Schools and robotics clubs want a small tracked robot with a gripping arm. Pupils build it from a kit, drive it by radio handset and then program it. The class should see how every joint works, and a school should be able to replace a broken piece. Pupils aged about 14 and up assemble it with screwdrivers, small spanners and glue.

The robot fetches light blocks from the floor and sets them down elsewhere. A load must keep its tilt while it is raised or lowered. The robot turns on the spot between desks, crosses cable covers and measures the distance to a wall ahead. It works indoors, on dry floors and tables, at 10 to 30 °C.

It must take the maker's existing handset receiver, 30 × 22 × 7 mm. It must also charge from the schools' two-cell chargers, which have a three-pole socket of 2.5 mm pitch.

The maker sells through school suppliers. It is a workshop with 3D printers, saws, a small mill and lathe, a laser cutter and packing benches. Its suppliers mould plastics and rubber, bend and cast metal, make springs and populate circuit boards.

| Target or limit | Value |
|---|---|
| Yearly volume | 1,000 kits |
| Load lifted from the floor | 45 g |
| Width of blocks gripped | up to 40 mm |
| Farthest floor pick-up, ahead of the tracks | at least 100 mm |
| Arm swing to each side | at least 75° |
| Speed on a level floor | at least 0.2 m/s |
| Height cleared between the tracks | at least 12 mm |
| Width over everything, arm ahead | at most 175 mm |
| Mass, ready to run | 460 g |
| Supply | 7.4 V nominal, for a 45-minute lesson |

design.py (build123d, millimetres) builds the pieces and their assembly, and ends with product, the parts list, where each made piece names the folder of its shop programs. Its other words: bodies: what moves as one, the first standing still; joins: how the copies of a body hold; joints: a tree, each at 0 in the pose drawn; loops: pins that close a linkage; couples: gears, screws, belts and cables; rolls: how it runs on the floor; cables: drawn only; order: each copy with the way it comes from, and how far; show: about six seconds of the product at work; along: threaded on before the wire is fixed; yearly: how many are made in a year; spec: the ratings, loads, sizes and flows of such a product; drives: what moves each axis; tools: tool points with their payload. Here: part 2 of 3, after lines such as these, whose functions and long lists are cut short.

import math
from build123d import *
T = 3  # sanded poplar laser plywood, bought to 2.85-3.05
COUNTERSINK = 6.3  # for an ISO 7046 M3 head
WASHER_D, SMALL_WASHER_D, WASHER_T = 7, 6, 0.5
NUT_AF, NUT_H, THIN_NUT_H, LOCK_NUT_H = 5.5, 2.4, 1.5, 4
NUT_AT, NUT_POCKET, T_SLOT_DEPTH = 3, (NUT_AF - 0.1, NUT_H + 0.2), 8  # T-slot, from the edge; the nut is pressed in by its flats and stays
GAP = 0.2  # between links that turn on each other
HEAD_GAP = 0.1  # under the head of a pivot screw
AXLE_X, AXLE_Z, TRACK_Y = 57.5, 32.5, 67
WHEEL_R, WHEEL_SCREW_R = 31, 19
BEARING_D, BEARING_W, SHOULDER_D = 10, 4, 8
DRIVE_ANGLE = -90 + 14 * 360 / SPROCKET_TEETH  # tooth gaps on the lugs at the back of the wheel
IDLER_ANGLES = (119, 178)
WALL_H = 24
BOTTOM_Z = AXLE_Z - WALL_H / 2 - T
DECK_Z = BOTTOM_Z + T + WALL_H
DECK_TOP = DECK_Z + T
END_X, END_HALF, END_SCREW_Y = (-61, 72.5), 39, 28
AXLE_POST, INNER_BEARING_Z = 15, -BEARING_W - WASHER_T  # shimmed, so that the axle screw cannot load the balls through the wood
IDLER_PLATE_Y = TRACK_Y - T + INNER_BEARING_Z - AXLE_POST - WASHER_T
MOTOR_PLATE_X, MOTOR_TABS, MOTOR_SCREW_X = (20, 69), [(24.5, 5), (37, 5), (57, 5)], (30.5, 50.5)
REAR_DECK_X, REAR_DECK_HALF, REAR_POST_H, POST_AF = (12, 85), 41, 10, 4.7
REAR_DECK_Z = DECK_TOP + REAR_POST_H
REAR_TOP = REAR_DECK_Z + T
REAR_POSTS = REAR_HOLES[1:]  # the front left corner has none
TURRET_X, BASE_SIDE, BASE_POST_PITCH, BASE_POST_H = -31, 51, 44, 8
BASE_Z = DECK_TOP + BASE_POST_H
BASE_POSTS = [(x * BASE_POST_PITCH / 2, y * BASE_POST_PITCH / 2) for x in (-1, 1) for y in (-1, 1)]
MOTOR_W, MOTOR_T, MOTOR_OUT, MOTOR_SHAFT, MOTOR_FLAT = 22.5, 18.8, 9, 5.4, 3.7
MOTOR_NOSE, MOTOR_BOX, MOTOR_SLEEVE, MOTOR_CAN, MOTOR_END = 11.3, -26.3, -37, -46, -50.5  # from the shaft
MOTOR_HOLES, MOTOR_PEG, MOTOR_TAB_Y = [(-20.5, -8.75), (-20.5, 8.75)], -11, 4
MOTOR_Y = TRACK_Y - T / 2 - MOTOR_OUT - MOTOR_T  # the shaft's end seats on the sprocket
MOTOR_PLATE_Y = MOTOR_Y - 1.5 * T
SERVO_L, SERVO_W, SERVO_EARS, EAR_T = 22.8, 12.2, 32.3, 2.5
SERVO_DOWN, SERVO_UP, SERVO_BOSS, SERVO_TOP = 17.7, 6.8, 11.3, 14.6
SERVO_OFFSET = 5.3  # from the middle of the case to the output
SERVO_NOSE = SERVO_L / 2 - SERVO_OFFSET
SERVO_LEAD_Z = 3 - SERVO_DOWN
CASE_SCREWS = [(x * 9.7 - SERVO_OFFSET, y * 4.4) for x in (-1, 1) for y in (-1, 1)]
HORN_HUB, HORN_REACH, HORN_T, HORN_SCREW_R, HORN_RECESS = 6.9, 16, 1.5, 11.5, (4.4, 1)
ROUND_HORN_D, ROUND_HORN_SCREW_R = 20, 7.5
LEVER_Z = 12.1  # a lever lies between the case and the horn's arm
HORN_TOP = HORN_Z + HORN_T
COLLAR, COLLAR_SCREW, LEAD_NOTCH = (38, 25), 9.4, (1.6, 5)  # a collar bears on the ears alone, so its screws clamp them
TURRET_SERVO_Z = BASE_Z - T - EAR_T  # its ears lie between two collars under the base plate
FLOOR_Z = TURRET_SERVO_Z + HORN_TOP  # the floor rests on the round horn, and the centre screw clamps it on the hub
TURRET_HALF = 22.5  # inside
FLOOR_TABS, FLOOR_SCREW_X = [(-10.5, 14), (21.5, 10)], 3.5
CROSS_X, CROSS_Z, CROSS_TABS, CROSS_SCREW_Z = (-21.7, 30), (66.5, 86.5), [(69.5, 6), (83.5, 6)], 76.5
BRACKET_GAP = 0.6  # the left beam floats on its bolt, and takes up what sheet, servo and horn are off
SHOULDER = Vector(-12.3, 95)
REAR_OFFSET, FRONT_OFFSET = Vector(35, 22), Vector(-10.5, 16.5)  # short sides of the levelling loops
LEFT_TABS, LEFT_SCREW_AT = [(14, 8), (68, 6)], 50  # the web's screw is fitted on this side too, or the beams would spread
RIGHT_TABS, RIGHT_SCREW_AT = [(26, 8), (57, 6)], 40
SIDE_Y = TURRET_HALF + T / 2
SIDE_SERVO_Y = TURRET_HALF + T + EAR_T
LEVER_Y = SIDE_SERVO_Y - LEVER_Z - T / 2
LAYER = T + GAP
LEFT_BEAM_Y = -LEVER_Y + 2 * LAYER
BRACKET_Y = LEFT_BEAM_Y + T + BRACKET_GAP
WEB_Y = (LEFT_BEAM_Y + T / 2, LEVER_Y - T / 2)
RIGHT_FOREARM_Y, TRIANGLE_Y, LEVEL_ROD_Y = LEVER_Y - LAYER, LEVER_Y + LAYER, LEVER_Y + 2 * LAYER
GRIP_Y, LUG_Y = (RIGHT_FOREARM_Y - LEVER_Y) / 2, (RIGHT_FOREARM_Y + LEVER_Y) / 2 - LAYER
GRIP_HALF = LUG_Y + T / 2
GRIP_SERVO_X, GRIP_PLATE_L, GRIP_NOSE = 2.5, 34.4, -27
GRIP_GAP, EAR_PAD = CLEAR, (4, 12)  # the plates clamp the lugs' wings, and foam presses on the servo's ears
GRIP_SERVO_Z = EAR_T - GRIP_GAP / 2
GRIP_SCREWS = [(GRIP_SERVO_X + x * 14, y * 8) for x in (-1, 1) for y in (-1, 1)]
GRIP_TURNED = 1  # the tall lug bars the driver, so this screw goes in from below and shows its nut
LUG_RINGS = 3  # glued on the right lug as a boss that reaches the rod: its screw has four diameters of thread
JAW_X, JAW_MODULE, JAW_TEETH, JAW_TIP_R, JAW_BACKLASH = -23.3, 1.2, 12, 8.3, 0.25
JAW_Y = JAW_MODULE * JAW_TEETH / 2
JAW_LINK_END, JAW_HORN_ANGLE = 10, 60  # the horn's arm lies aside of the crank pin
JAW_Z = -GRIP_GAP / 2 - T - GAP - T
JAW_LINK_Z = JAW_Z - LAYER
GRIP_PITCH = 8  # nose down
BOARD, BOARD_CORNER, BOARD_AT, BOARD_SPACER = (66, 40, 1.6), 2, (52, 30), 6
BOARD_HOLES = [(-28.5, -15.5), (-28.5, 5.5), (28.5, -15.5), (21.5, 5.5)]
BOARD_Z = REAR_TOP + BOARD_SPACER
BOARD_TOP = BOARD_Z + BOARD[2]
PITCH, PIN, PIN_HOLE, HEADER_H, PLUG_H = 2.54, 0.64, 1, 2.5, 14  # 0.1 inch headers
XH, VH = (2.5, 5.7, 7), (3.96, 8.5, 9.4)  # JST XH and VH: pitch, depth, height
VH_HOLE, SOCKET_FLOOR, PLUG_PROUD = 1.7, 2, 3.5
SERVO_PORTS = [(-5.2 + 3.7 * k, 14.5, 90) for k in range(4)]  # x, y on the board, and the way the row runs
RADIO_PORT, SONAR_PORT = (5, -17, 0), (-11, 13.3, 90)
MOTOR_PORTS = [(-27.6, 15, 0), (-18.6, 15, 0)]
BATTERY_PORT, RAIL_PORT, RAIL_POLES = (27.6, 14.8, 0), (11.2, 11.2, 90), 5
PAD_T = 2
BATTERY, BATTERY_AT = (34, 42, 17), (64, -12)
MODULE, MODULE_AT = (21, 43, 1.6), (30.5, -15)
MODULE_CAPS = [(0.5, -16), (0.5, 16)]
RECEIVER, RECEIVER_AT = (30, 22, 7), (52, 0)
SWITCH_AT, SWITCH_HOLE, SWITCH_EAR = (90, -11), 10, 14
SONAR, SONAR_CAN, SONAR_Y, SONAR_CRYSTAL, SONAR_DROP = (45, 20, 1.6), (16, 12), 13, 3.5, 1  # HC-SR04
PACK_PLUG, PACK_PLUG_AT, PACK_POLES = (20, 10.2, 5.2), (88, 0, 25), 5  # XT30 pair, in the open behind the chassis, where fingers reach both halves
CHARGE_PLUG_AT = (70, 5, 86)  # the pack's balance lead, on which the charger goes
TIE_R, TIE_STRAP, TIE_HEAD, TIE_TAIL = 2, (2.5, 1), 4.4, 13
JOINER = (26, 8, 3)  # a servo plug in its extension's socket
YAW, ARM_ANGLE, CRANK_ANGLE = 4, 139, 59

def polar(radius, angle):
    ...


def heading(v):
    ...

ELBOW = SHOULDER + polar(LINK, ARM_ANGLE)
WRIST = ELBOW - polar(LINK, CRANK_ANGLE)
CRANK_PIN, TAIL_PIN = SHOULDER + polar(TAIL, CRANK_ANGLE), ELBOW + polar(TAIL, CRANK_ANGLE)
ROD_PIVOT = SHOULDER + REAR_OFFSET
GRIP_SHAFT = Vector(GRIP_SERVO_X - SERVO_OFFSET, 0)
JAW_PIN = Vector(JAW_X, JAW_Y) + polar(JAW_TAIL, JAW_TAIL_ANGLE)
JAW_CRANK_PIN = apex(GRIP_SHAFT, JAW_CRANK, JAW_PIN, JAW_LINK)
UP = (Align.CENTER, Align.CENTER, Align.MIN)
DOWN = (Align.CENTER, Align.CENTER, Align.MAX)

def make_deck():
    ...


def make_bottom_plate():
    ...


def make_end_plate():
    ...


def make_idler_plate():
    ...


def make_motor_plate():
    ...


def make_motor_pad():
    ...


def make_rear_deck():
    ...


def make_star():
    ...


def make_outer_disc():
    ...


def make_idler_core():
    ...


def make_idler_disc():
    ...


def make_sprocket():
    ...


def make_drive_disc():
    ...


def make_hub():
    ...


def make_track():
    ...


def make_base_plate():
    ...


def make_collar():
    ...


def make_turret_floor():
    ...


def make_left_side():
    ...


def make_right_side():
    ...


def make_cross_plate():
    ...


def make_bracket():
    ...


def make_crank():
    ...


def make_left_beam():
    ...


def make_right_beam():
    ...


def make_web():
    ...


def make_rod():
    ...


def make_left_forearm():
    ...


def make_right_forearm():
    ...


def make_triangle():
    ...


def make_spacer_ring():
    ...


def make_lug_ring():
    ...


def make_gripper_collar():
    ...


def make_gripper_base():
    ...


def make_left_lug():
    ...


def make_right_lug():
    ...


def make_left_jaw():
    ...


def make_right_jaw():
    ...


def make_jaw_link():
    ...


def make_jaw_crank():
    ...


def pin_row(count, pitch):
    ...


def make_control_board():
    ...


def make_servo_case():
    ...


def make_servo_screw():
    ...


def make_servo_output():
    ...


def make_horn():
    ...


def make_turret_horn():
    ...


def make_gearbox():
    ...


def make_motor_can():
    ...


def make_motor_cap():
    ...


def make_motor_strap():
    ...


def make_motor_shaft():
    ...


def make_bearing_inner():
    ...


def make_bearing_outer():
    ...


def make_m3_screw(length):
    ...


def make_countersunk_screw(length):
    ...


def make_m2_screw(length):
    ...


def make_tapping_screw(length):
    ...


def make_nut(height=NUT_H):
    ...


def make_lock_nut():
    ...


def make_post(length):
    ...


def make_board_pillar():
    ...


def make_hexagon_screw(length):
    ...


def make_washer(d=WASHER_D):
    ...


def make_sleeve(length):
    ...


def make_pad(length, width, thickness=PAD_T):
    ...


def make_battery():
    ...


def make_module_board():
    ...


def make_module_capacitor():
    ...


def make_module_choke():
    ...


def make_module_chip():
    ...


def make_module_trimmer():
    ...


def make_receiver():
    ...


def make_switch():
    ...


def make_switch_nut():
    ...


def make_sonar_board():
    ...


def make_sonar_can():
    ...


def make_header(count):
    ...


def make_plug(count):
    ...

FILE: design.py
def make_socket(count, series):
    pitch, depth, height = series
    with BuildPart() as socket:
        Box((count - 1) * pitch + 4.9, depth, height, align=UP)
        with Locations((0, 0, SOCKET_FLOOR)):
            Box((count - 1) * pitch + 3.2, depth - 1.6, height, align=UP, mode=Mode.SUBTRACT)
            with Locations((0, depth / 2, 0)):
                Box(2, 2, height, align=UP, mode=Mode.SUBTRACT)  # keyway
        with Locations(*pin_row(count, pitch)):
            Box(PIN, PIN, 3, align=DOWN)
    return socket.part


def make_keyed_plug(count, series):
    pitch, depth, height = series
    top = height - SOCKET_FLOOR + PLUG_PROUD
    with BuildPart() as plug:
        Box((count - 1) * pitch + 3.24, depth - 1.6, top, align=UP)  # it wedges in its socket
        with Locations((0, depth / 2 - 0.6, 0)):
            Box(1.8, 0.8, top, align=UP)  # key
        with Locations(*[(x, y, top) for x, y in pin_row(count, pitch)]):
            Box(1.9, 2, 3, align=DOWN, mode=Mode.SUBTRACT)
    return plug.part


def make_joiner():
    length, width, height = JOINER
    with BuildPart() as joiner:
        Box(length, width, height, align=UP)
        with Locations((-0.12 * length, 0, 0)):
            Box(0.72 * length, width + 2, height + 1, align=UP)  # the socket's shroud
        chamfer(joiner.edges().filter_by(Axis.X).group_by(Axis.Z)[-1], 0.6)
    return joiner.part


def make_pack_connector():
    with BuildPart() as connector:
        Box(*PACK_PLUG, align=UP)
        fillet(connector.edges().filter_by(Axis.X).group_by(Axis.Y)[0], 2.2)  # the keyed side
    return connector.part


def make_cable_tie():
    width, thickness = TIE_STRAP
    with BuildPart() as tie:
        Cylinder(TIE_R + thickness, width)
        with Locations((TIE_R + TIE_HEAD / 2, 0)):
            Box(TIE_HEAD, 3.6, TIE_HEAD)
        Box(TIE_TAIL, thickness, width, align=(Align.MIN, Align.CENTER, Align.CENTER))
        Hole(TIE_R)
    return tie.part


# Places

TURRET = Pos(TURRET_X, 0, 0) * Rot(0, 0, YAW)
GRIPPER = TURRET * Pos(WRIST.X, GRIP_Y, WRIST.Y) * Rot(0, -GRIP_PITCH, 0)
FLIP = Rot(180, 0, 0)


def upright(y, at=Vector(), angle=0):
    """A sheet that stands along x with its middle plane at y."""
    return Pos(at.X, y + T / 2, at.Y) * Rot(90, 0, 0) * Rot(0, 0, angle)


def across(x, z=0):
    """A sheet that stands along y with its middle plane at x."""
    return Plane((x - T / 2, 0, z), (0, 1, 0), (1, 0, 0)).location


def facing(side, y, at, angle=0):
    """Origin at y, z toward that side, x at the angle."""
    way = polar(1, angle)
    return Plane((at.X, y, at.Y), (way.X, 0, way.Y), (0, side, 0)).location


def pivot(side, y, at):
    """A pivot screw whose head lies on that side of the link at y."""
    return TURRET * facing(side, y + side * (T / 2 + HEAD_GAP), at)


def behind(head, layers=2):
    """The lock nut of a pivot bolt that passes so many sheets."""
    return head * Pos(0, 0, GAP - HEAD_GAP - layers * LAYER) * FLIP


def t_screw(edge):
    return edge * Pos(0, 0, T)


def t_nut(edge):
    return edge * Pos(0, 0, -NUT_AT) * FLIP


def port(place, z=0):
    return Pos(BOARD_AT[0] + place[0], BOARD_AT[1] + place[1], BOARD_TOP + z) * Rot(0, 0, place[2])


SIDES = (-1, 1)  # left, right
# Mouths of the T-slots: z points out of the edge, x across the sheet
END_EDGES = [Pos(x, y, AXLE_Z) * turn * Pos(0, 0, WALL_H / 2) for turn in (Rot(), FLIP) for x in END_X for y in (-END_SCREW_Y, END_SCREW_Y)]
MOTOR_EDGES = [Pos(x, side * MOTOR_PLATE_Y, DECK_Z) * Rot(0, 0, 90) for side in SIDES for x in MOTOR_SCREW_X]
TURRET_EDGES = [TURRET * facing(side, side * TURRET_HALF, at, angle) for side in SIDES for at, angle in [(Vector(FLOOR_SCREW_X, FLOOR_Z + T / 2), 90), *[(Vector(x, CROSS_SCREW_Z), 0) for x in CROSS_X]]]
WEB_EDGES = [TURRET * facing(side, y, SHOULDER + polar(at, ARM_ANGLE), ARM_ANGLE + 90) for side, y, at in zip(SIDES, WEB_Y, (LEFT_SCREW_AT, RIGHT_SCREW_AT))]
MOTORS = [facing(side, side * MOTOR_Y, Vector(AXLE_X, AXLE_Z)) for side in SIDES]
SHAFTS = [facing(side, side * MOTOR_Y, Vector(AXLE_X, AXLE_Z), DRIVE_ANGLE) for side in SIDES]
# Wheels: z = 0 is the inner face of the middle disc, z points outward
DRIVES = [facing(side, side * (TRACK_Y - T / 2), Vector(AXLE_X, AXLE_Z), DRIVE_ANGLE) for side in SIDES]
IDLERS = [facing(side, side * (TRACK_Y - T / 2), Vector(-AXLE_X, AXLE_Z), angle) for side, angle in zip(SIDES, IDLER_ANGLES)]
AXLES = [facing(side, side * (IDLER_PLATE_Y + T / 2), Vector(-AXLE_X, AXLE_Z)) for side in SIDES]
# Servos, their outputs and collars: turret, elbow, shoulder, gripper
SERVOS = [Pos(TURRET_X, 0, TURRET_SERVO_Z), *[TURRET * facing(-side, side * SIDE_SERVO_Y, SHOULDER, 180) for side in SIDES], GRIPPER * Pos(GRIP_SHAFT.X, 0, GRIP_SERVO_Z) * Rot(0, 180, 0)]
OUTPUTS = [TURRET * Pos(0, 0, TURRET_SERVO_Z), *[TURRET * facing(-side, side * SIDE_SERVO_Y, SHOULDER, angle) for side, angle in zip(SIDES, (CRANK_ANGLE, ARM_ANGLE))],
           GRIPPER * Pos(GRIP_SHAFT.X, 0, GRIP_SERVO_Z) * Rot(0, 0, heading(JAW_CRANK_PIN - GRIP_SHAFT) - JAW_HORN_ANGLE) * FLIP]
COLLARS = [servo * Pos(-SERVO_OFFSET, 0, -T) for servo in SERVOS[:3]]
WEB = TURRET * Pos(SHOULDER.X, 0, SHOULDER.Y) * Rot(0, -ARM_ANGLE, 0) * Pos(0, 0, -T / 2)
POSTS = [*[(TURRET_X + x, y) for x, y in BASE_POSTS], *REAR_POSTS]
MODULE_TOP = Pos(*MODULE_AT, REAR_TOP + PAD_T + MODULE[2])
SONAR_PLACE = Plane((END_X[0] + T / 2 + SONAR_CRYSTAL, 0, AXLE_Z - SONAR_DROP), (0, -1, 0), (-1, 0, 0)).location
# Heads of the pivot bolts: crank pin, forearm's tail, rear rod and right jaw's tail; then at the jaws, the jaw crank, the elbow and the shoulder
BOLTS = [*[pivot(-1, -LEVER_Y - LAYER, at) for at in (CRANK_PIN, TAIL_PIN)], pivot(-1, LEVEL_ROD_Y, ROD_PIVOT),
         GRIPPER * Pos(JAW_PIN.X, JAW_PIN.Y, JAW_Z + T + HEAD_GAP)]
JAW_PIVOTS = [GRIPPER * Pos(JAW_X, side * JAW_Y, HEAD_GAP - GRIP_GAP / 2) for side in SIDES]
JAW_BOLT = GRIPPER * Pos(JAW_CRANK_PIN.X, JAW_CRANK_PIN.Y, JAW_LINK_Z + T)
ELBOW_BOLTS = [pivot(side, y, ELBOW) for side, y in zip(SIDES, (-LEVER_Y, TRIANGLE_Y))]
SHOULDER_BOLT = TURRET * facing(-1, LEFT_BEAM_Y - T / 2, SHOULDER)
WRIST_SCREW, WRIST_BOLT = pivot(-1, -LEVER_Y, WRIST), TURRET * facing(-1, GRIP_Y + LUG_Y - T / 2, WRIST)
LUG_FACE = TURRET * facing(1, GRIP_Y + GRIP_HALF, WRIST + FRONT_OFFSET)
PACK_CONNECTOR, CHARGE_PLUG = Pos(*PACK_PLUG_AT) * Rot(0, 0, -90), Pos(*CHARGE_PLUG_AT) * Rot(0, 90, 0) * Rot(0, 0, 90)
GRIP_BOLTS = [GRIPPER * Pos(x, y) * (FLIP if k == GRIP_TURNED else Rot()) for k, (x, y) in enumerate(GRIP_SCREWS)]
TIES = [Pos(22, 50, 90) * Rot(0, 90, 0), Plane((80, 24, 80), (1, 0, 2), (-2, 3, 1)).location]
JOINERS = [WEB * Pos(22, 3, 0) * FLIP, Pos(-3, -32, DECK_TOP) * Rot(0, 0, 255), Pos(15.5, 17, REAR_TOP) * Rot(0, 0, -90)]

if __name__ == "__main__":
    m3 = {length: make_m3_screw(length) for length in (6, 8, 10, 12, 14, 16, 20, 30)}
    thin_nut, lock_nut, tie, countersunk = make_nut(THIN_NUT_H), make_lock_nut(), make_cable_tie(), make_countersunk_screw(12)
    nut, horn_screw, lever_screw, shaft_screw = make_nut(), make_m2_screw(5), make_tapping_screw(6), make_tapping_screw(10)
    end_plate, idler_plate, motor_plate, motor_pad, track = make_end_plate(), make_idler_plate(), make_motor_plate(), make_motor_pad(), make_track()
    star, outer_disc, core, idler_disc, sprocket, drive_disc, hub = make_star(), make_outer_disc(), make_idler_core(), make_idler_disc(), make_sprocket(), make_drive_disc(), make_hub()
    gearbox, can, cap, shaft, inner, outer = make_gearbox(), make_motor_can(), make_motor_cap(), make_motor_shaft(), make_bearing_inner(), make_bearing_outer()
    case, case_screw, output, single_horn, collar = make_servo_case(), make_servo_screw(), make_servo_output(), make_horn(), make_collar()
    cross_plate, rod, lug_ring, joiner, capacitor, sonar_can = make_cross_plate(), make_rod(), make_lug_ring(), make_joiner(), make_module_capacitor(), make_sonar_can()
    base_post, rear_post, axle_post, axle_sleeve, board_post = make_post(BASE_POST_H), make_post(REAR_POST_H), make_post(AXLE_POST), make_sleeve(2 * T), make_board_pillar()
    washer, post_screw, strap, ear_pad = make_washer(), make_hexagon_screw(10), make_motor_strap(), make_pad(*EAR_PAD, GRIP_GAP - EAR_T)
    servo_header, servo_plug, motor_socket, motor_plug = make_header(3), make_plug(3), make_socket(2, XH), make_keyed_plug(2, XH)
    assembly = Compound(children=[
        Pos(0, 0, BOTTOM_Z) * make_bottom_plate(),  # Bottom plate-1
        Pos(0, 0, DECK_Z) * make_deck(),  # Deck-1
        *[across(x, AXLE_Z) * end_plate for x in END_X],  # End plate
        *[upright(side * IDLER_PLATE_Y, Vector(0, AXLE_Z)) * idler_plate for side in SIDES],  # Idler plate
        *[upright(side * MOTOR_PLATE_Y, Vector(0, AXLE_Z)) * motor_plate for side in SIDES],  # Motor plate
        *[upright(side * (MOTOR_PLATE_Y + T), Vector(0, AXLE_Z)) * motor_pad for side in SIDES],  # Motor pad
        *[t_screw(edge) * m3[10] for edge in END_EDGES + MOTOR_EDGES],  # Chassis screw
        *[t_nut(edge) * nut for edge in END_EDGES + MOTOR_EDGES],  # Chassis nut
        *[place * gearbox for place in MOTORS],  # Gearbox
        *[place * can for place in MOTORS],  # Motor can
        *[place * cap for place in MOTORS],  # Motor cap
        *[place * strap for place in MOTORS],  # Motor strap
        *[place * shaft for place in SHAFTS],  # Motor shaft
        *[place * Pos(x, y, MOTOR_T) * m3[30] for place in MOTORS for x, y in MOTOR_HOLES],  # Motor screw
        *[place * Pos(x, y, -2 * T) * FLIP * lock_nut for place in MOTORS for x, y in MOTOR_HOLES],  # Motor nut
        *[place * Pos(0, 0, 2 * T) * star for place in DRIVES + IDLERS],  # Star
        *[place * Pos(0, 0, T) * outer_disc for place in DRIVES + IDLERS],  # Outer disc
        *[place * sprocket for place in DRIVES],  # Sprocket
        *[place * Pos(0, 0, -T) * drive_disc for place in DRIVES],  # Drive disc
        *[place * Pos(0, 0, -2 * T) * hub for place in DRIVES],  # Hub
        *[place * Pos(k * WHEEL_SCREW_R, 0, 3 * T) * m3[14] for place in DRIVES for k in SIDES],  # Drive wheel screw
        *[place * Pos(k * WHEEL_SCREW_R, 0, -T) * FLIP * thin_nut for place in DRIVES for k in SIDES],  # Hub nut
        *[place * Pos(0, 0, T) * shaft_screw for place in DRIVES],  # Shaft screw
        *[place * core for place in IDLERS],  # Idler core
        *[place * Pos(0, 0, -T) * idler_disc for place in IDLERS],  # Idler disc
        *[place * Pos(k * WHEEL_SCREW_R, 0, 3 * T) * m3[14] for place in IDLERS for k in SIDES],  # Idler wheel screw
        *[place * Pos(0, 0, z) * outer for place in IDLERS for z in (INNER_BEARING_Z, 2 * T)],  # Bearing outer ring
        *[place * Pos(0, 0, z) * inner for place in IDLERS for z in (INNER_BEARING_Z, 2 * T)],  # Bearing inner ring
        *[place * axle_sleeve for place in IDLERS],  # Bearing spacer
        *[place * Pos(0, 0, 2 * T + BEARING_W) * m3[20] for place in IDLERS],  # Axle screw
        *[place * Pos(0, 0, -WASHER_T) * washer for place in IDLERS],  # Bearing shim
        *[place * Pos(0, 0, z) * washer for place in AXLES for z in (-T - WASHER_T, 0)],  # Axle washer
        *[place * Pos(0, 0, WASHER_T) * axle_post for place in AXLES],  # Axle post
        *[place * Pos(0, 0, -T - WASHER_T) * FLIP * post_screw for place in AXLES],  # Axle post screw
        *[Pos(0, side * TRACK_Y, AXLE_Z) * Rot(90, 0, 0) * track for side in SIDES],  # Track
        *[Pos(x, y, DECK_TOP) * base_post for x, y in POSTS[:4]],  # Base post
        *[Pos(x, y, DECK_TOP) * rear_post for x, y in REAR_POSTS],  # Rear post
        *[Pos(x, y, DECK_Z) * FLIP * m3[6] for x, y in POSTS],  # Post screw
        *[Pos(x, y, BASE_Z + T) * m3[6] for x, y in POSTS[:4]],  # Post screw
        *[Pos(x, y, REAR_TOP) * m3[6] for x, y in REAR_POSTS],  # Post screw
        Pos(0, 0, REAR_DECK_Z) * make_rear_deck(),  # Rear deck-1
        Pos(TURRET_X, 0, BASE_Z) * make_base_plate(),  # Base plate-1
        *[place * case for place in SERVOS],  # Servo case
        *[place * Pos(x, y, -SERVO_DOWN) * case_screw for place in SERVOS for x, y in CASE_SCREWS],  # Servo case screw
        *[place * output for place in OUTPUTS],  # Servo output
        OUTPUTS[0] * make_turret_horn(),  # Turret horn-1
        *[place * single_horn for place in OUTPUTS[1:]],  # Horn
        OUTPUTS[0] * Pos(0, 0, HORN_TOP + T) * make_m2_screw(8),  # Centre screw-1
        *[place * Pos(0, 0, HORN_TOP - HORN_RECESS[1]) * horn_screw for place in OUTPUTS[1:]],  # Horn screw
        *[place * Pos(HORN_SCREW_R, 0, LEVER_Z) * FLIP * lever_screw for place in OUTPUTS[1:]],  # Lever screw
        *[OUTPUTS[0] * Rot(0, 0, 90 * k) * Pos(ROUND_HORN_SCREW_R, 0, HORN_TOP + T) * lever_screw for k in range(4)],  # Lever screw
        *[place * collar for place in [*COLLARS, COLLARS[0] * Pos(0, 0, T + EAR_T)]],  # Collar
        *[COLLARS[0] * Pos(0, k * COLLAR_SCREW) * FLIP * m3[16] for k in SIDES],  # Base screw
        *[COLLARS[0] * Pos(0, k * COLLAR_SCREW, 3 * T + EAR_T) * lock_nut for k in SIDES],  # Base nut
        *[place * Pos(0, k * COLLAR_SCREW) * FLIP * m3[10] for place in COLLARS[1:] for k in SIDES],  # Collar screw
        TURRET * Pos(0, 0, FLOOR_Z) * make_turret_floor(),  # Turret floor-1
        TURRET * upright(-SIDE_Y) * make_left_side(),  # Left side-1
        TURRET * upright(SIDE_Y) * make_right_side(),  # Right side-1
        *[TURRET * across(x) * cross_plate for x in CROSS_X],  # Cross plate
        TURRET * upright(BRACKET_Y) * make_bracket(),  # Bracket-1
        *[t_screw(edge) * m3[10] for edge in TURRET_EDGES],  # Turret screw
        *[t_nut(edge) * nut for edge in TURRET_EDGES],  # Turret nut
        OUTPUTS[1] * Pos(0, 0, LEVER_Z) * make_crank(),  # Crank-1
        OUTPUTS[2] * Pos(0, 0, LEVER_Z) * make_right_beam(),  # Right beam-1
        TURRET * upright(LEFT_BEAM_Y, SHOULDER, ARM_ANGLE) * make_left_beam(),  # Left beam-1
        WEB * make_web(),  # Web-1
        *[t_screw(edge) * m3[10] for edge in WEB_EDGES],  # Web screw
        *[t_nut(edge) * nut for edge in WEB_EDGES],  # Web nut
        TURRET * upright(-LEVER_Y - LAYER, CRANK_PIN, ARM_ANGLE) * rod,  # Rod-1
        TURRET * upright(LEVEL_ROD_Y, ROD_PIVOT, ARM_ANGLE) * rod,  # Rod-2
        TURRET * upright(LEVEL_ROD_Y, WRIST + FRONT_OFFSET, CRANK_ANGLE) * rod,  # Rod-3
        TURRET * upright(-LEVER_Y, ELBOW, CRANK_ANGLE) * make_left_forearm(),  # Left forearm-1
        TURRET * upright(RIGHT_FOREARM_Y, ELBOW, CRANK_ANGLE) * make_right_forearm(),  # Right forearm-1
        TURRET * upright(TRIANGLE_Y, ELBOW) * make_triangle(),  # Triangle-1
        TURRET * upright(-LEVER_Y + LAYER, ELBOW) * make_spacer_ring(),  # Spacer ring-1
        *[LUG_FACE * Pos(0, 0, k * T) * lug_ring for k in range(LUG_RINGS)],  # Lug ring
        SHOULDER_BOLT * countersunk,  # Shoulder bolt-1
        JAW_BOLT * countersunk,  # Jaw bolt-1
        WRIST_BOLT * countersunk,  # Wrist bolt-1
        *[head * m3[12] for head in BOLTS + JAW_PIVOTS],  # Pivot bolt
        *[head * m3[14] for head in ELBOW_BOLTS],  # Elbow bolt
        *[behind(head) * lock_nut for head in [*BOLTS, *JAW_PIVOTS, JAW_BOLT, SHOULDER_BOLT * Pos(0, 0, GAP - BRACKET_GAP)]],  # Lock nut
        *[behind(head, 3) * lock_nut for head in ELBOW_BOLTS],  # Lock nut
        behind(WRIST_BOLT) * lock_nut,  # Lock nut-11
        *[pivot(1, LEVEL_ROD_Y, ELBOW + offset) * m3[8] for offset in (REAR_OFFSET, FRONT_OFFSET)],  # Pivot screw
        WRIST_SCREW * make_washer(SMALL_WASHER_D),  # Wrist washer-1
        WRIST_SCREW * Pos(0, 0, WASHER_T) * m3[8],  # Wrist screw-1
        LUG_FACE * Pos(0, 0, LUG_RINGS * T) * washer,  # Lug washer-1
        pivot(1, LEVEL_ROD_Y, WRIST + FRONT_OFFSET) * m3[16],  # Lug screw-1
        GRIPPER * Pos(0, 0, GRIP_GAP / 2) * make_gripper_collar(),  # Gripper collar-1
        GRIPPER * Pos(0, 0, -GRIP_GAP / 2 - T) * make_gripper_base(),  # Gripper base-1
        GRIPPER * upright(-LUG_Y) * make_left_lug(),  # Left lug-1
        GRIPPER * upright(LUG_Y) * make_right_lug(),  # Right lug-1
        *[place * Pos(0, 0, GRIP_GAP / 2 + T) * m3[12] for place in GRIP_BOLTS],  # Gripper screw
        *[place * FLIP * Pos(0, 0, GRIP_GAP / 2 + T) * nut for place in GRIP_BOLTS],  # Gripper nut
        *[GRIPPER * Pos(GRIP_SERVO_X + side * (SERVO_L + SERVO_EARS) / 4, 0, GRIP_SERVO_Z) * ear_pad for side in SIDES],  # Ear pad
        GRIPPER * Pos(JAW_X, -JAW_Y, JAW_Z) * make_left_jaw(),  # Left jaw-1
        GRIPPER * Pos(JAW_X, JAW_Y, JAW_Z) * make_right_jaw(),  # Right jaw-1
        GRIPPER * Pos(JAW_PIN.X, JAW_PIN.Y, JAW_LINK_Z) * Rot(0, 0, heading(JAW_CRANK_PIN - JAW_PIN)) * make_jaw_link(),  # Jaw link-1
        OUTPUTS[3] * Pos(0, 0, LEVER_Z) * make_jaw_crank(),  # Jaw crank-1
        Pos(*BOARD_AT, BOARD_Z) * make_control_board(),  # Control board-1
        *[Pos(BOARD_AT[0] + x, BOARD_AT[1] + y, REAR_TOP) * board_post for x, y in BOARD_HOLES],  # Board spacer
        *[Pos(BOARD_AT[0] + x, BOARD_AT[1] + y, BOARD_TOP) * m3[6] for x, y in BOARD_HOLES],  # Board screw
        *[Pos(BOARD_AT[0] + x, BOARD_AT[1] + y, REAR_DECK_Z) * FLIP * nut for x, y in BOARD_HOLES],  # Board nut
        *[port(place) * servo_header for place in SERVO_PORTS],  # Servo header
        *[port(place, HEADER_H) * servo_plug for place in SERVO_PORTS],  # Servo plug
        port(RADIO_PORT) * make_header(6),  # Receiver header-1
        port(RADIO_PORT, HEADER_H) * make_plug(6),  # Receiver plug-1
        port(SONAR_PORT) * make_header(4),  # Sensor header-1
        port(SONAR_PORT, HEADER_H) * make_plug(4),  # Sensor plug-1
        *[port(place) * motor_socket for place in MOTOR_PORTS],  # Motor socket
        *[port(place, SOCKET_FLOOR) * motor_plug for place in MOTOR_PORTS],  # Motor plug
        port(RAIL_PORT) * make_socket(RAIL_POLES, XH),  # Rail socket-1
        port(RAIL_PORT, SOCKET_FLOOR) * make_keyed_plug(RAIL_POLES, XH),  # Rail plug-1
        port(BATTERY_PORT) * make_socket(2, VH),  # Battery socket-1
        port(BATTERY_PORT, SOCKET_FLOOR) * make_keyed_plug(2, VH),  # Battery plug-1
        Pos(*BATTERY_AT, REAR_TOP) * make_pad(20, 34),  # Battery pad-1
        Pos(*BATTERY_AT, REAR_TOP + PAD_T) * make_battery(),  # Battery-1
        Pos(*MODULE_AT, REAR_TOP) * make_pad(20, 34),  # Module pad-1
        MODULE_TOP * Pos(0, 0, -MODULE[2]) * make_module_board(),  # Step-down board-1
        *[MODULE_TOP * Pos(x, y) * capacitor for x, y in MODULE_CAPS],  # Step-down capacitor
        MODULE_TOP * Pos(-4, -5) * make_module_choke(),  # Step-down choke-1
        MODULE_TOP * Pos(-4.5, 6.5) * make_module_chip(),  # Step-down regulator-1
        MODULE_TOP * Pos(7.3, -6) * make_module_trimmer(),  # Step-down trimmer-1
        Pos(*RECEIVER_AT, REAR_DECK_Z) * FLIP * make_pad(24, 16, 1),  # Receiver pad-1
        Pos(*RECEIVER_AT, REAR_DECK_Z - 1) * FLIP * make_receiver(),  # Receiver-1
        Pos(*SWITCH_AT, REAR_TOP) * make_switch(),  # Power switch-1
        Pos(*SWITCH_AT, REAR_DECK_Z) * FLIP * make_switch_nut(),  # Switch nut-1
        SONAR_PLACE * make_sonar_board(),  # Ultrasonic board-1
        *[SONAR_PLACE * Pos(side * SONAR_Y, 0) * sonar_can for side in SIDES],  # Ultrasonic transducer
        *[place * joiner for place in JOINERS],  # Extension connector
        *[place * tie for place in TIES],  # Cable tie
        PACK_CONNECTOR * make_pack_connector(),  # Pack connector-1
        CHARGE_PLUG * make_keyed_plug(3, XH),  # Charge plug-1
    ])


# The product

def xyz(place, *point):
    return [round(v, 3) for v in (place * Pos(*point)).position] if point else [round(v, 3) for v in place.position]


def way(place, *direction):
    return [round(v, 5) for v in (place * Pos(*direction)).position - place.position]


def copies(name, *numbers):
    return [f"{name}-{k}" for k in numbers]


def span(name, first, last):
    return copies(name, *range(first, last + 1))


def arm_point(at, y):
    return xyz(TURRET, at.X, y, at.Y)


def hinge(name, on, moves, at, axis, **more):
    return {"name": name, "type": "hinge", "on": on, "moves": moves, "at": at, "axis": axis, **more}


def put(names, start=None, travel=30, **more):
    return {"put": [names] if isinstance(names, str) else names, **({"from": start, "travel": travel} if start else {}), **more}


def group(name, *steps):
    return {"group": name, "steps": list(steps)}


def thread(male, d, pitch, start, end):
    return {"male": male, "d": d, "pitch": pitch, "from": [0, 0, start], "to": [0, 0, end]}


def forming_screw(length):
    return {"bought": f"thread-forming pan head screw, cross recess, DIN 7500 C M3 x {length}", "material": "steel", "finish": "nickel steel", "grams": round(0.4 + 0.045 * length, 2), "threads": [thread(True, 3, -0.5, 0, -length)]}


def pillar(metal, density, length):
    return {"bought": f"slim {metal} pillar M3 x {length:g}, female-female, {POST_AF} across flats", "material": metal, "finish": metal, "grams": round(0.013 * density * length, 2),
            "threads": [thread(False, 3, 0.5, 0, length / 2), thread(False, 3, 0.5, length, length / 2)]}


def unit(name, material, finish, grams, **more):
    return {"bought": name, "material": material, "finish": finish, "grams": grams, **more}


def bolt(k):
    return [f"Pivot bolt-{k}", f"Lock nut-{k}"]


def bolted(k, start, end):
    return [put(f"Pivot bolt-{k}", start), put(f"Lock nut-{k}", end, 8)]


def servo_parts(k):
    return [f"Servo case-{k}", f"Servo output-{k}", *span("Servo case screw", 4 * k - 3, 4 * k)]


WOODEN = ["Bottom plate", "Deck", "End plate", "Idler plate", "Motor plate", "Motor pad", "Rear deck", "Star", "Outer disc", "Sprocket", "Drive disc", "Hub", "Idler core", "Idler disc",
          "Base plate", "Collar", "Turret floor", "Left side", "Right side", "Cross plate", "Bracket", "Crank", "Left beam", "Right beam", "Web", "Rod", "Left forearm", "Right forearm",
          "Triangle", "Spacer ring", "Lug ring", "Gripper collar", "Gripper base", "Left lug", "Right lug", "Left jaw", "Right jaw", "Jaw link", "Jaw crank"]
SERVO = "hobby servo micro 12 g, metal gears, potentiometer, 4.8-6 V, 0.18 N m"
GEARMOTOR = "DC gear motor, TT type with sleeved 130 can, 1:120, 3-6 V, 80 rpm, one output shaft"  # the ratio is one that turns it on the spot
STEP_DOWN = "XL4005 step-down module 43 x 21, set to 5 V, 5 A"  # it needs 5.6 V in
ULTRASONIC = "ultrasonic distance sensor HC-SR04, 5 V, with its plug"
NUT_PLATES = {"Chassis nut": 2 * copies("End plate", 1, 1, 2, 2) + copies("Motor plate", 1, 1, 2, 2), "Turret nut": 2 * ["Turret floor-1", *copies("Cross plate", 1, 2)], "Web nut": 2 * ["Web-1"]}
X, Y, Z = [1, 0, 0], [0, 1, 0], [0, 0, 1]
BELOW, AHEAD, LEFTWARD = [0, 0, -1], [-1, 0, 0], [0, -1, 0]
LEFT, RIGHT, BACK, FRONT = way(TURRET, 0, -1, 0), way(TURRET, 0, 1, 0), way(TURRET, 1, 0, 0), way(TURRET, -1, 0, 0)
GRIP_UP, GRIP_DOWN, WEB_UP = way(GRIPPER, 0, 0, 1), way(GRIPPER, 0, 0, -1), way(WEB, 0, 0, -1)


def running_gear(k):
    """The steps that build one side's motor plate, idler plate and wheels."""
    side, pair = SIDES[k - 1], (2 * k - 1, 2 * k)
    out, inward = [0, side, 0], [0, -side, 0]
    plates = [
        group(f"motor {k}", put(f"Motor plate-{k}"), put(f"Motor pad-{k}", out), put([f"Gearbox-{k}", f"Motor can-{k}", f"Motor cap-{k}", f"Motor strap-{k}", f"Motor shaft-{k}"], out),
              put(copies("Motor screw", *pair), out, 40), put(copies("Motor nut", *pair), inward), put(copies("Chassis nut", 7 + 2 * k, 8 + 2 * k), inward)),
        put(f"@motor {k}", Z),
        group(f"axle {k}", put(f"Idler plate-{k}"), put(f"Axle washer-{pair[0]}", inward), put(f"Axle post screw-{k}", inward), put(f"Axle washer-{pair[1]}", out), put(f"Axle post-{k}", out)),
        put(f"@axle {k}", Z)]
    wheels = [
        group(f"drive wheel {k}", put(f"Hub-{k}"), put(f"Drive disc-{k}", out), put(f"Sprocket-{k}", out), put(f"Outer disc-{k}", out), put(f"Star-{k}", out),
              put(copies("Drive wheel screw", *pair), out), put(copies("Hub nut", *pair), inward)),
        put(f"@drive wheel {k}", out), put(f"Shaft screw-{k}", out),
        group(f"idler {k}", put(f"Idler disc-{k}"), put(f"Idler core-{k}", out), put(f"Outer disc-{k + 2}", out), put(f"Star-{k + 2}", out), put(copies("Idler wheel screw", *pair), out),
              put([f"Bearing outer ring-{pair[0]}", f"Bearing inner ring-{pair[0]}"], inward), put(f"Bearing shim-{k}", out), put(f"Bearing spacer-{k}", out),
              put([f"Bearing outer ring-{pair[1]}", f"Bearing inner ring-{pair[1]}"], out)),
        put(f"@idler {k}", out), put(f"Axle screw-{k}", out),
        put(f"Track-{k}", in_place="wound")]
    return plates, wheels


def turret_side(name, k, lever, out, inward):
    return group(name, put(f"{name.capitalize()}-1"), put(servo_parts(k), out), put(f"Collar-{k}", out), put(copies("Collar screw", 2 * k - 3, 2 * k - 2), out),
                 group(f"{name} lever", put(lever), put(f"Horn-{k - 1}", inward), put(f"Lever screw-{k - 1}", out)), put(f"@{name} lever", inward), put(f"Horn screw-{k - 1}", inward))


def via(body, place, *points):
    return [(body, (place * Pos(*point)).position) for point in points]


def free(*points):
    return via("frame", Pos(), *points)


def lead(colours, d, across, stops):
    """Wires side by side through the stops; across gives the way from the first wire to the last, at the first stop and at the last."""
    points, wires = [point for _, point in stops], []
    ways = [(points[1] - points[0]).normalized(), *[((b - a).normalized() + (c - b).normalized()).normalized() for a, b, c in zip(points, points[1:], points[2:])], (points[-1] - points[-2]).normalized()]
    rows = [Vector(across[0])]
    for k, ahead in enumerate(ways[1:], 1):
        row = rows[-1] + Vector(across[1]) * (k / len(ways)) ** 4 if k < len(ways) - 1 else Vector(across[1])
        rows.append((row - ahead * row.dot(ahead)).normalized())
    for k, colour in enumerate(colours):
        shift = (k - (len(colours) - 1) / 2) * d
        wires.append({"d": d, "finish": f"{colour} plastic", "through": [[body, [round(v, 2) for v in point + row * shift], [round(v, 3) for v in ahead]] for (body, point), row, ahead in zip(stops, rows, ways)]})
    return wires


def from_servo(body, k):
    return via(body, SERVOS[k], (SERVO_NOSE - 1, 0, SERVO_LEAD_Z), (SERVO_NOSE + 2, 0, SERVO_LEAD_Z))


def from_joiner(body, k, end):
    return via(body, JOINERS[k], *[(end * (JOINER[0] / 2 + out), 0, JOINER[2] / 2) for out in (0, 3)])


def into_plug(place, height=HEADER_H + PLUG_H, x=0):
    return via("frame", port(place), (x, 0, height + 4), (x, 0, height))


def from_module(x, y):
    return via("frame", MODULE_TOP, *[(x * (MODULE[0] - 3.5) / 2, y * (MODULE[1] - 3.5) / 2, z) for z in (0, 4)])

def from_pack_plug(end, pole):
    return via("frame", PACK_CONNECTOR, *[(end * (PACK_PLUG[0] / 2 + out), pole * PACK_POLES / 2, PACK_PLUG[2] / 2) for out in (0, 3)])


def motor_lead(k, *stops):
    """The pair parts at the motor's end, and each wire goes past the strap to its tab."""
    wires = lead(("red", "black"), 1.3, (Z, AHEAD), via("frame", MOTORS[k], (MOTOR_END - 9, 0, MOTOR_T / 2)) + free(*stops) + into_plug(MOTOR_PORTS[k], XH[2] + PLUG_PROUD))
    for side, cable in zip(SIDES, wires):
        cable["through"][:0] = [["frame", xyz(Pos(0, 0, side * MOTOR_TAB_Y) * MOTORS[k], MOTOR_END + x, 0, MOTOR_T - 1), AHEAD] for x in (2, -3)]
    return wires


def wire(colour, d, stops):
    return lead([colour], d, (X, X), stops)


SERVO_WIRES, EXTENSION_WIRES = ("#4a2616", "#d8401e", "#f2a818"), ("white", "#c0281e", "black")
RAIL_PINS = [into_plug(RAIL_PORT, XH[2] + PLUG_PROUD, x) for x, _ in pin_row(RAIL_POLES, XH[0])]
BATTERY_PINS = [into_plug(BATTERY_PORT, VH[2] + PLUG_PROUD, x) for x, _ in pin_row(2, VH[0])]
SWITCH_TABS = [via("frame", Pos(*SWITCH_AT, REAR_TOP), (0, y, -15), (0, y, -18)) for y in (-2.5, 2.5)]
# Rails
#   7.4 V, 5 A peak: battery (own protection board), XT30 pair, power switch, 10 A plug, resettable fuse and reverse-polarity MOSFET. The switch is the stop: it cuts every drive.
#     With all six motors stalled it gives 2.6 A to the module, 1.5 A to the tracks and 0.1 A to the logic, 4.2 A; pushing with a load in the jaws, 3 A, which the 3.5 A fuse holds.
#     The charger goes on the pack's three-wire balance lead, with nothing to unplug.
#   5 V, 5 A: step-down module, fed from 7.4 V through the rail plug, and brought back on two of its 3 A contacts. Four stalled servos take 3.3 A.
#   5 V, 0.2 A: regulator on the board, behind a diode that keeps USB off the drives, for controller, USB bridge, receiver and ultrasonic sensor.
# Loads
#   Left and right gearmotor: bridges B and A of the DRV8848 (2 A peak each), red and black leads. Sense resistors hold each to 0.74 A (1.4 A unchecked, on a full pack),
#     and the controller holds the mean to 6 V. That gives 0.115 N m, so the tracks slip on the floor (0.08 N m at most) before a motor stalls.
#   Turret, elbow, shoulder and gripper servo, 0.8 A at stall, each with its own bridge and potentiometer: the module's rail and a controller pin, three-wire leads.
#     Orange joins white and goes to pin 1 (signal), red to pin 2 (5 V); brown joins black and goes to pin 3 (ground), at the board's edge.
#   Receiver: SPI, six-wire ribbon. Ultrasonic sensor: four-wire lead, red 5 V, grey trigger, white echo, black ground; the HC-SR04's 5 V pin lies on the robot's right.
#   There are no brakes and no fans.
CABLES = [
    # Gripper servo and its extension
    *lead(SERVO_WIRES, 1.1, (RIGHT, RIGHT), from_servo("wrist", 3) + via("wrist", TURRET, (-130.5, 0, 97.5), (-124.5, 3, 110)) + via("front rod", TURRET, (-111, 12, 126), (-100, 12, 146)) + via("triangle", TURRET, (-92, 10, 158), (-81, 6, 158))
          + via("upper arm", TURRET, (-68, 3, 151), (-50, 3, 139)) + from_joiner("upper arm", 0, 1)[::-1]),
    *lead(EXTENSION_WIRES, 1.1, (LEFT, Y), from_joiner("upper arm", 0, -1) + via("turret", TURRET, (-3, 3, 98), (18, 5, 102)) + free((25, 11, 106), (54, 18, 104), (75, 29, 108), (73, 39, 113), (62, 44, 103)) + into_plug(SERVO_PORTS[3])),
    # Elbow servo and its extension
    *lead(SERVO_WIRES, 1.1, (Z, X), from_servo("turret", 1) + via("turret", TURRET, (-24, -48, 90)) + free((-28, -62, 77), (-10, -67, 70), (3, -68, 69), (15, -63, 71), (22, -55, 78), (16, -50, 83), (6, -52, 75), (-6, -56, 58), (-8, -53, 51)) + from_joiner("frame", 1, 1)[::-1]),
    *lead(EXTENSION_WIRES, 1.1, (AHEAD, Y), from_joiner("frame", 1, -1) + free((5, -2, 53), (7, 28, 58), (7, 46, 72), (12, 51, 86), (22, 50, 89.4), (31, 50, 92), (45, 49, 102), (57, 47, 109), (61, 45, 102)) + into_plug(SERVO_PORTS[2])),
    # Shoulder servo and its extension
    *lead(SERVO_WIRES, 1.1, (RIGHT, Z), from_servo("turret", 2) + via("turret", TURRET, (-26, 42, 100), (-20, 40, 105), (0, 37, 105), (16, 34, 107), (28, 31, 113), (40, 23, 113)) + free((15, 6, 103), (21, -12, 92), (18, -21, 77), (15.5, -13, 66)) + from_joiner("frame", 2, 1)[::-1]),
    *lead(EXTENSION_WIRES, 1.1, (BELOW, Y), from_joiner("frame", 2, -1) + free((15, 36, 68), (16, 33, 80), (19, 30, 93), (28, 30, 114), (19, 36, 127), (8, 44, 113), (12, 49, 96), (22, 50, 90.6), (31, 48, 93), (45, 45, 96)) + into_plug(SERVO_PORTS[1])),
    # Turret servo
    *lead(SERVO_WIRES, 1.1, (LEFTWARD, LEFTWARD), from_servo("frame", 0) + free((-5, -3, 35), (16, -10, 38), (23, -16, 46), (17, -23, 52), (8, -28, 55), (7, -31, 64), (14, -28, 74), (23, -13, 82), (26, 2, 86), (30, 16, 92), (41, 35, 95)) + into_plug(SERVO_PORTS[0])),
    # Gearmotors
    *motor_lead(0, (3, -30, 32), (16, -19, 34), (27, -19, 44), (27, -28, 52), (26, -41, 53), (27, -46, 62), (30, -42, 76), (30, -25, 83), (24, 0, 85), (24, 30, 88)),
    *motor_lead(1, (3, 30, 32), (16, 19, 34), (29, 19, 44), (31, 28, 52), (31, 46, 53), (32, 55, 62), (33, 54, 78), (33, 49, 86)),
    # Battery and switch
    *wire("red", 1.6, free((81, -27, 69), (85, -27, 69), (91, -27, 62), (90, -26, 44), (86, -22, 31)) + from_pack_plug(1, -1)[::-1]),
    *wire("black", 1.6, free((81, -24, 71), (85, -24, 71), (94, -23, 63), (94, -24, 44), (91, -21, 31)) + from_pack_plug(1, 1)[::-1]),
    *wire("red", 1.6, from_pack_plug(-1, -1) + free((84, 18, 33), (83, 13, 38), (83, -4, 37), (86, -12, 37)) + SWITCH_TABS[0][::-1]),
    *wire("red", 1.6, SWITCH_TABS[1] + free((95, -6, 38), (101, -5, 46), (101, -3, 68), (91, 11, 76), (79.3, 23.6, 80), (77, 33, 88), (77.6, 41, 91)) + BATTERY_PINS[0]),
    *wire("black", 1.6, from_pack_plug(-1, 1) + free((95, 17, 31), (101, 9, 37), (104, 0, 48), (104, -2, 70), (93, 13, 77), (80.7, 24.4, 80), (80, 33, 88), (81.6, 41, 91)) + BATTERY_PINS[1]),
    *lead(("red", "white", "black"), 1.1, (Y, Y), free((81, 1, 70), (85, 1, 71), (88, 2, 78), (86, 4, 84)) + via("frame", CHARGE_PLUG, *[(0, 0, XH[2] - SOCKET_FLOOR + PLUG_PROUD + z) for z in (3, 0)])),
    # Step-down module: 5 V out on two wires, its return, the battery's return, 7.4 V in
    *[cable for k in (0, 1) for cable in wire("red", 1.4, from_module(1, -1) + free((44 - k, -35 - k, 78), (49 - 1.5 * k, -22, 86), (56 - 1.5 * k, -5, 91), (58 - 1.5 * k, 15, 94), (62 - k, 30 + k, 90 + k)) + RAIL_PINS[k])],
    *wire("black", 1.4, from_module(-1, -1) + free((23, -30, 77), (28, -12, 80), (38, 8, 83), (52, 26, 88), (59, 37, 88)) + RAIL_PINS[2]),
    *wire("grey", 1.4, from_module(-1, 1) + free((26, 8, 78), (42, 20, 87), (60, 37, 92)) + RAIL_PINS[3]),
    *wire("red", 1.4, from_module(1, 1) + free((42, 9, 79), (50, 22, 90), (62, 39, 94)) + RAIL_PINS[4]),
    # Receiver and ultrasonic sensor
    *lead(("#20a080", "blue", "grey", "#8050a0", "orange", "yellow"), 1.1, (X, LEFTWARD), into_plug(RADIO_PORT)[::-1] + free((62, 14, 95), (74, 15, 96), (87, 13, 85), (93, 8, 66), (89, 4, 54), (78, 1, 53), (RECEIVER_AT[0] + RECEIVER[0] / 2, 0, 53))),
    *lead(("red", "grey", "white", "black"), 1.1, (LEFTWARD, Y), via("frame", SONAR_PLACE, *[(0, -7, -SONAR[2] - z) for z in (8, 12)]) + free((0, 6, 27), (24, 10, 32), (36, 17, 44), (39, 28, 52), (40, 46, 53), (40, 55, 63), (40, 55, 84), (41, 49, 93)) + into_plug(SONAR_PORT)),
]

product = {
    "name": "Tracked plywood robot with a parallel-link arm and gripper",
    "yearly": 1000,
    "pieces": {
        **{name: {"folder": name.lower().replace(" ", "_"), "material": "plywood", "finish": "maple"} for name in WOODEN},  # poplar, about 0.45 g/cm3
        "Track": {"folder": "track", "material": "rubber NR", "finish": "black rubber"},
        "Control board": {"folder": "control_board", "material": "FR4", "finish": "red plastic"},
        "Servo case": unit(SERVO, "pa6, glass-filled", "black plastic", 11.3),
        "Servo case screw": unit(SERVO, "steel", "nickel steel", 0.03),
        "Servo output": unit(SERVO, "brass", "brass", 0.6, threads=[thread(False, 2, 0.4, SERVO_TOP, SERVO_TOP - 5)]),
        "Horn": unit("servo horn, one arm, 21-tooth spline", "pa6", "black plastic", 0.25),
        "Turret horn": unit("servo horn, round, 20 across, 21-tooth spline", "pa6", "black plastic", 0.6),
        "Gearbox": unit(GEARMOTOR, "abs", "yellow plastic", 11.4),
        "Motor can": unit(GEARMOTOR, "zinc steel", "zinc steel", 16),
        "Motor cap": unit(GEARMOTOR, "pa6", "dark grey plastic", 1),
        "Motor strap": unit(GEARMOTOR, "pc", "clear", 0.3),
        "Motor shaft": unit(GEARMOTOR, "nylon", "white plastic", 0.8),
        "Bearing outer ring": {"bought": "BEARING 623"},
        "Bearing inner ring": {"bought": "BEARING 623"},
        "Bearing spacer": unit("round spacer M3 x 6, bore 3.2, outside 6, aluminium", "aluminium", "aluminium", 0.33),  # it bears the axle screw's clamp between the inner rings
        "Board spacer": unit("aluminium pillar M3 x 6 + 6, male-female, 4.7 across flats", "aluminium", "aluminium", 0.3, threads=[thread(False, 3, 0.5, BOARD_SPACER, 1), thread(True, 3, 0.5, 0, -BOARD_SPACER)]),
        "Ear pad": unit("self-adhesive foam strip 4 x 12 x 1", "foam", "black foam", 0.01),  # drawn as squeezed, by 30%
        "Axle post": pillar("aluminium", 2.7, AXLE_POST), "Base post": pillar("aluminium", 2.7, BASE_POST_H), "Rear post": pillar("aluminium", 2.7, REAR_POST_H),
        **{name: {"bought": "ISO7089 M3"} for name in ("Axle washer", "Bearing shim", "Lug washer")},
        "Wrist washer": unit("small plain washer ISO 7092, 3.2 x 6 x 0.5", "steel", "nickel steel", 0.08),  # it keeps the screw's tip 0.8 off the servo
        **{name: {"bought": "ISO7045 M3x10"} for name in ("Chassis screw", "Turret screw", "Web screw")},
        "Axle post screw": {"bought": "ISO4017 M3x10"},  # a spanner reaches it from the front, to set the track's tension
        **{name: {"bought": "ISO4032 M3"} for name in ("Chassis nut", "Turret nut", "Web nut", "Board nut", "Gripper nut")},
        "Hub nut": {"bought": "ISO4035 M3"}, "Motor nut": {"bought": "ISO10511 M3"}, "Lock nut": {"bought": "ISO10511 M3"},
        "Base nut": {"bought": "ISO10511 M3"},  # self-locking, since the collar is drawn up only until the servo's ears sit fast
        **{name: unit("countersunk screw, cross recess, ISO 7046 M3 x 12", "steel", "zinc steel", 0.77, threads=[thread(True, 3, 0.5, 1.5 - COUNTERSINK / 2, -12)]) for name in ("Shoulder bolt", "Wrist bolt", "Jaw bolt")}, **{name: {"bought": "ISO7045 M3x12"} for name in ("Gripper screw", "Pivot bolt")},
        "Board screw": {"bought": "ISO7045 M3x6"}, "Base screw": {"bought": "ISO7045 M3x16"},
        "Drive wheel screw": {"bought": "ISO7045 M3x14"}, "Elbow bolt": {"bought": "ISO7045 M3x14"},
        "Post screw": {"bought": "ISO7045 M3x6"}, "Axle screw": {"bought": "ISO7045 M3x20"}, "Motor screw": {"bought": "ISO7045 M3x30"},
        "Horn screw": {"bought": "ISO7045 M2x5"}, "Centre screw": {"bought": "ISO7045 M2x8"}, "Lever screw": {"bought": "TAPPING 2x6"}, "Shaft screw": {"bought": "TAPPING 2x10"},
        # These have no nut. The thread that each forms in the wood must grip it well above the 1 N mm or so with which a link drags on it, which is to be tested in poplar
        "Wrist screw": forming_screw(8), "Pivot screw": forming_screw(8), "Collar screw": forming_screw(10),
        "Idler wheel screw": forming_screw(14), "Lug screw": forming_screw(16),
        "Cable tie": unit("miniature nylon tie, 2.5 wide, with a stub of its tail left on", "pa6", "natural white nylon", 0.1),
        "Servo header": unit("one-piece pin strip, 3 pins, 2.54 mm pitch, 3 A", "pbt and brass", "black plastic", 0.18),
        "Sensor header": unit("one-piece pin strip, 4 pins, 2.54 mm pitch, 3 A", "pbt and brass", "black plastic", 0.24),
        "Receiver header": unit("one-piece pin strip, 6 pins, 2.54 mm pitch, 3 A", "pbt and brass", "black plastic", 0.36),
        "Servo plug": unit("crimp plug 1x3, 2.54 mm pitch, 3 A", "pa6", "black plastic", 0.3),
        "Sensor plug": unit("crimp plug 1x4, 2.54 mm pitch, 3 A", "pa6", "black plastic", 0.4),
        "Receiver plug": unit("crimp plug 1x6, 2.54 mm pitch, 3 A", "pa6", "black plastic", 0.6),
        "Motor socket": unit("JST XH socket, 2 poles, 3 A", "pa6", "black plastic", 0.25),
        "Motor plug": unit("JST XH plug, 2 poles, 3 A", "pa6", "black plastic", 0.2),
        "Battery socket": unit("JST VH socket, 2 poles, 10 A", "pa6", "white plastic", 0.6),
        "Battery plug": unit("JST VH plug, 2 poles, 10 A", "pa6", "white plastic", 0.5),
        "Rail socket": unit("JST XH socket, 5 poles, 3 A", "pa6", "black plastic", 0.5),
        "Rail plug": unit("JST XH plug, 5 poles, 3 A", "pa6", "black plastic", 0.4),
        "Charge plug": unit("JST XH plug, 3 poles, 3 A", "pa6", "white plastic", 0.25),
        "Extension connector": unit("servo plug in its extension socket, 3 poles, 3 A", "pa6", "black plastic", 0.9),
        "Battery": unit("lithium battery pack 7.4 V 1.43 Ah, two cells, with balance lead, and a protection board that reads its own thermistor", "lithium cells in a pvc sleeve", "#0b6fd6 plastic", 52),
        "Pack connector": unit("XT30 plug in its socket, 2 poles, 15 A", "pa6 and brass", "black plastic", 1.5),
        "Battery pad": unit("self-adhesive hook-and-loop pad 20 x 34", "nylon fabric", "black fabric", 0.5),
        "Module pad": unit("self-adhesive hook-and-loop pad 20 x 34", "nylon fabric", "black fabric", 0.5),
        "Receiver pad": unit("double-sided foam tape 24 x 16", "foam", "black foam", 0.1),
        "Step-down board": unit(STEP_DOWN, "FR4", "#123f86 plastic", 3),
        "Step-down capacitor": unit(STEP_DOWN, "aluminium", "aluminium", 0.9),
        "Step-down choke": unit(STEP_DOWN, "ferrite", "dark grey plastic", 3.6),
        "Step-down regulator": unit(STEP_DOWN, "epoxy", "black plastic", 1.5),
        "Step-down trimmer": unit(STEP_DOWN, "pbt", "#1560d0 plastic", 0.8),
        "Receiver": unit("2.4 GHz handset receiver, 3.3-5 V, with its ribbon lead", "abs", "black plastic", 5),
        "Power switch": unit("latching power switch, hole 10, 6 A", "pa6", "black plastic", 2.2, threads=[thread(True, SWITCH_HOLE, 0.75, 0, -8)]),
        "Switch nut": unit("panel nut M10 x 0.75, nylon", "pa6", "black plastic", 0.15, threads=[thread(False, SWITCH_HOLE, 0.75, 0, 2)]),
        "Ultrasonic board": unit(ULTRASONIC, "FR4", "#123f86 plastic", 4.5),
        "Ultrasonic transducer": unit(ULTRASONIC, "aluminium", "aluminium", 2),
    },
    "bodies": {
        # Pivot bolts with lock nuts, spacer rings and washers are free in both links and count with one of them
        "frame": ["Deck-1"],
        **{f"{name} drive wheel": [*[f"{piece}-{k}" for piece in ("Motor shaft", "Star", "Outer disc", "Sprocket", "Drive disc", "Hub", "Shaft screw")], *copies("Drive wheel screw", 2 * k - 1, 2 * k), *copies("Hub nut", 2 * k - 1, 2 * k)] for k, name in ((1, "left"), (2, "right"))},
        **{f"{name} idler": [f"Star-{k + 2}", f"Outer disc-{k + 2}", f"Idler core-{k}", f"Idler disc-{k}", *copies("Idler wheel screw", 2 * k - 1, 2 * k), *copies("Bearing outer ring", 2 * k - 1, 2 * k)] for k, name in ((1, "left"), (2, "right"))},
        "turret": ["Turret floor-1", "Left side-1", "Right side-1", "Bracket-1", "Turret horn-1", "Servo output-1", "Centre screw-1", *bolt(3), *copies("Cross plate", 1, 2), *span("Lever screw", 4, 7),
                   *copies("Servo case", 2, 3), *span("Servo case screw", 5, 12), *copies("Collar", 2, 3), *span("Collar screw", 1, 4), *span("Turret screw", 1, 6), *span("Turret nut", 1, 6)],
        "upper arm": ["Right beam-1", "Left beam-1", "Web-1", "Servo output-3", "Horn-2", "Horn screw-2", "Lever screw-2", "Shoulder bolt-1", "Elbow bolt-1", *copies("Lock nut", 8, 9), "Spacer ring-1", "Extension connector-1", *copies("Web screw", 1, 2), *copies("Web nut", 1, 2)],
        "crank": ["Crank-1", "Servo output-2", "Horn-1", "Horn screw-1", "Lever screw-1", *bolt(1)],
        "elbow rod": ["Rod-1"],
        "forearm": ["Left forearm-1", *bolt(2)],
        "right forearm": ["Right forearm-1", "Elbow bolt-2", "Lock nut-10"],
        "rear rod": ["Rod-2"],
        "triangle": ["Triangle-1", *copies("Pivot screw", 1, 2)],
        "front rod": ["Rod-3"],
        "wrist": ["Gripper base-1", "Gripper collar-1", "Left lug-1", "Right lug-1", "Servo case-4", "Lug screw-1", *span("Servo case screw", 13, 16), *span("Gripper screw", 1, 4), *span("Gripper nut", 1, 4),
                  "Lug washer-1", *copies("Ear pad", 1, 2), "Wrist screw-1", "Wrist washer-1", "Wrist bolt-1", "Lock nut-11", *span("Lug ring", 1, LUG_RINGS)],
        "jaw crank": ["Jaw crank-1", "Servo output-4", "Horn-3", "Horn screw-3", "Lever screw-3"],
        "jaw link": ["Jaw link-1", *bolt(4), "Jaw bolt-1", "Lock nut-7"],
        "left jaw": ["Left jaw-1", *bolt(5)],
        "right jaw": ["Right jaw-1", *bolt(6)],
    },
    "joins": [
        *[[f"Bearing outer ring-{k + 1}", seat, "glue"] for k, seat in enumerate(("Idler disc-1", "Star-3", "Idler disc-2", "Star-4"))],
        # The pack's connector and charge plug, the extension connectors and the cable ties hang on their leads
        *[[ring, seat, "glue"] for ring, seat in zip(span("Lug ring", 1, LUG_RINGS), ["Right lug-1", *span("Lug ring", 1, LUG_RINGS)])],
        *[[f"{nut}-{k}", plate, "press"] for nut, plates in NUT_PLATES.items() for k, plate in enumerate(plates, 1)],
        *[[pad, "Servo case-4", "glue"] for pad in copies("Ear pad", 1, 2)],
        *[[f"Hub-{k}", f"Drive disc-{k}", "glue"] for k in (1, 2)],
        *[[can, "End plate-1", "glue"] for can in copies("Ultrasonic transducer", 1, 2)],
        # Battery and module peel off: their pads are hook and loop, and only the pads' backs are glued
        *[[f"{name} pad-1", other, "glue"] for name, others in (("Battery", ("Battery-1", "Rear deck-1")), ("Module", ("Step-down board-1", "Rear deck-1")), ("Receiver", ("Receiver-1", "Rear deck-1"))) for other in others],
        # The plugs hold by their contacts' springs and pull off by hand
        *[join for socket, plug, count in (("Servo header", "Servo plug", 4), ("Receiver header", "Receiver plug", 1), ("Sensor header", "Sensor plug", 1), ("Motor socket", "Motor plug", 2), ("Rail socket", "Rail plug", 1), ("Battery socket", "Battery plug", 1))
          for k in range(1, count + 1) for join in ([f"{socket}-{k}", "Control board-1", "solder"], [f"{plug}-{k}", f"{socket}-{k}", "press"])],
    ],
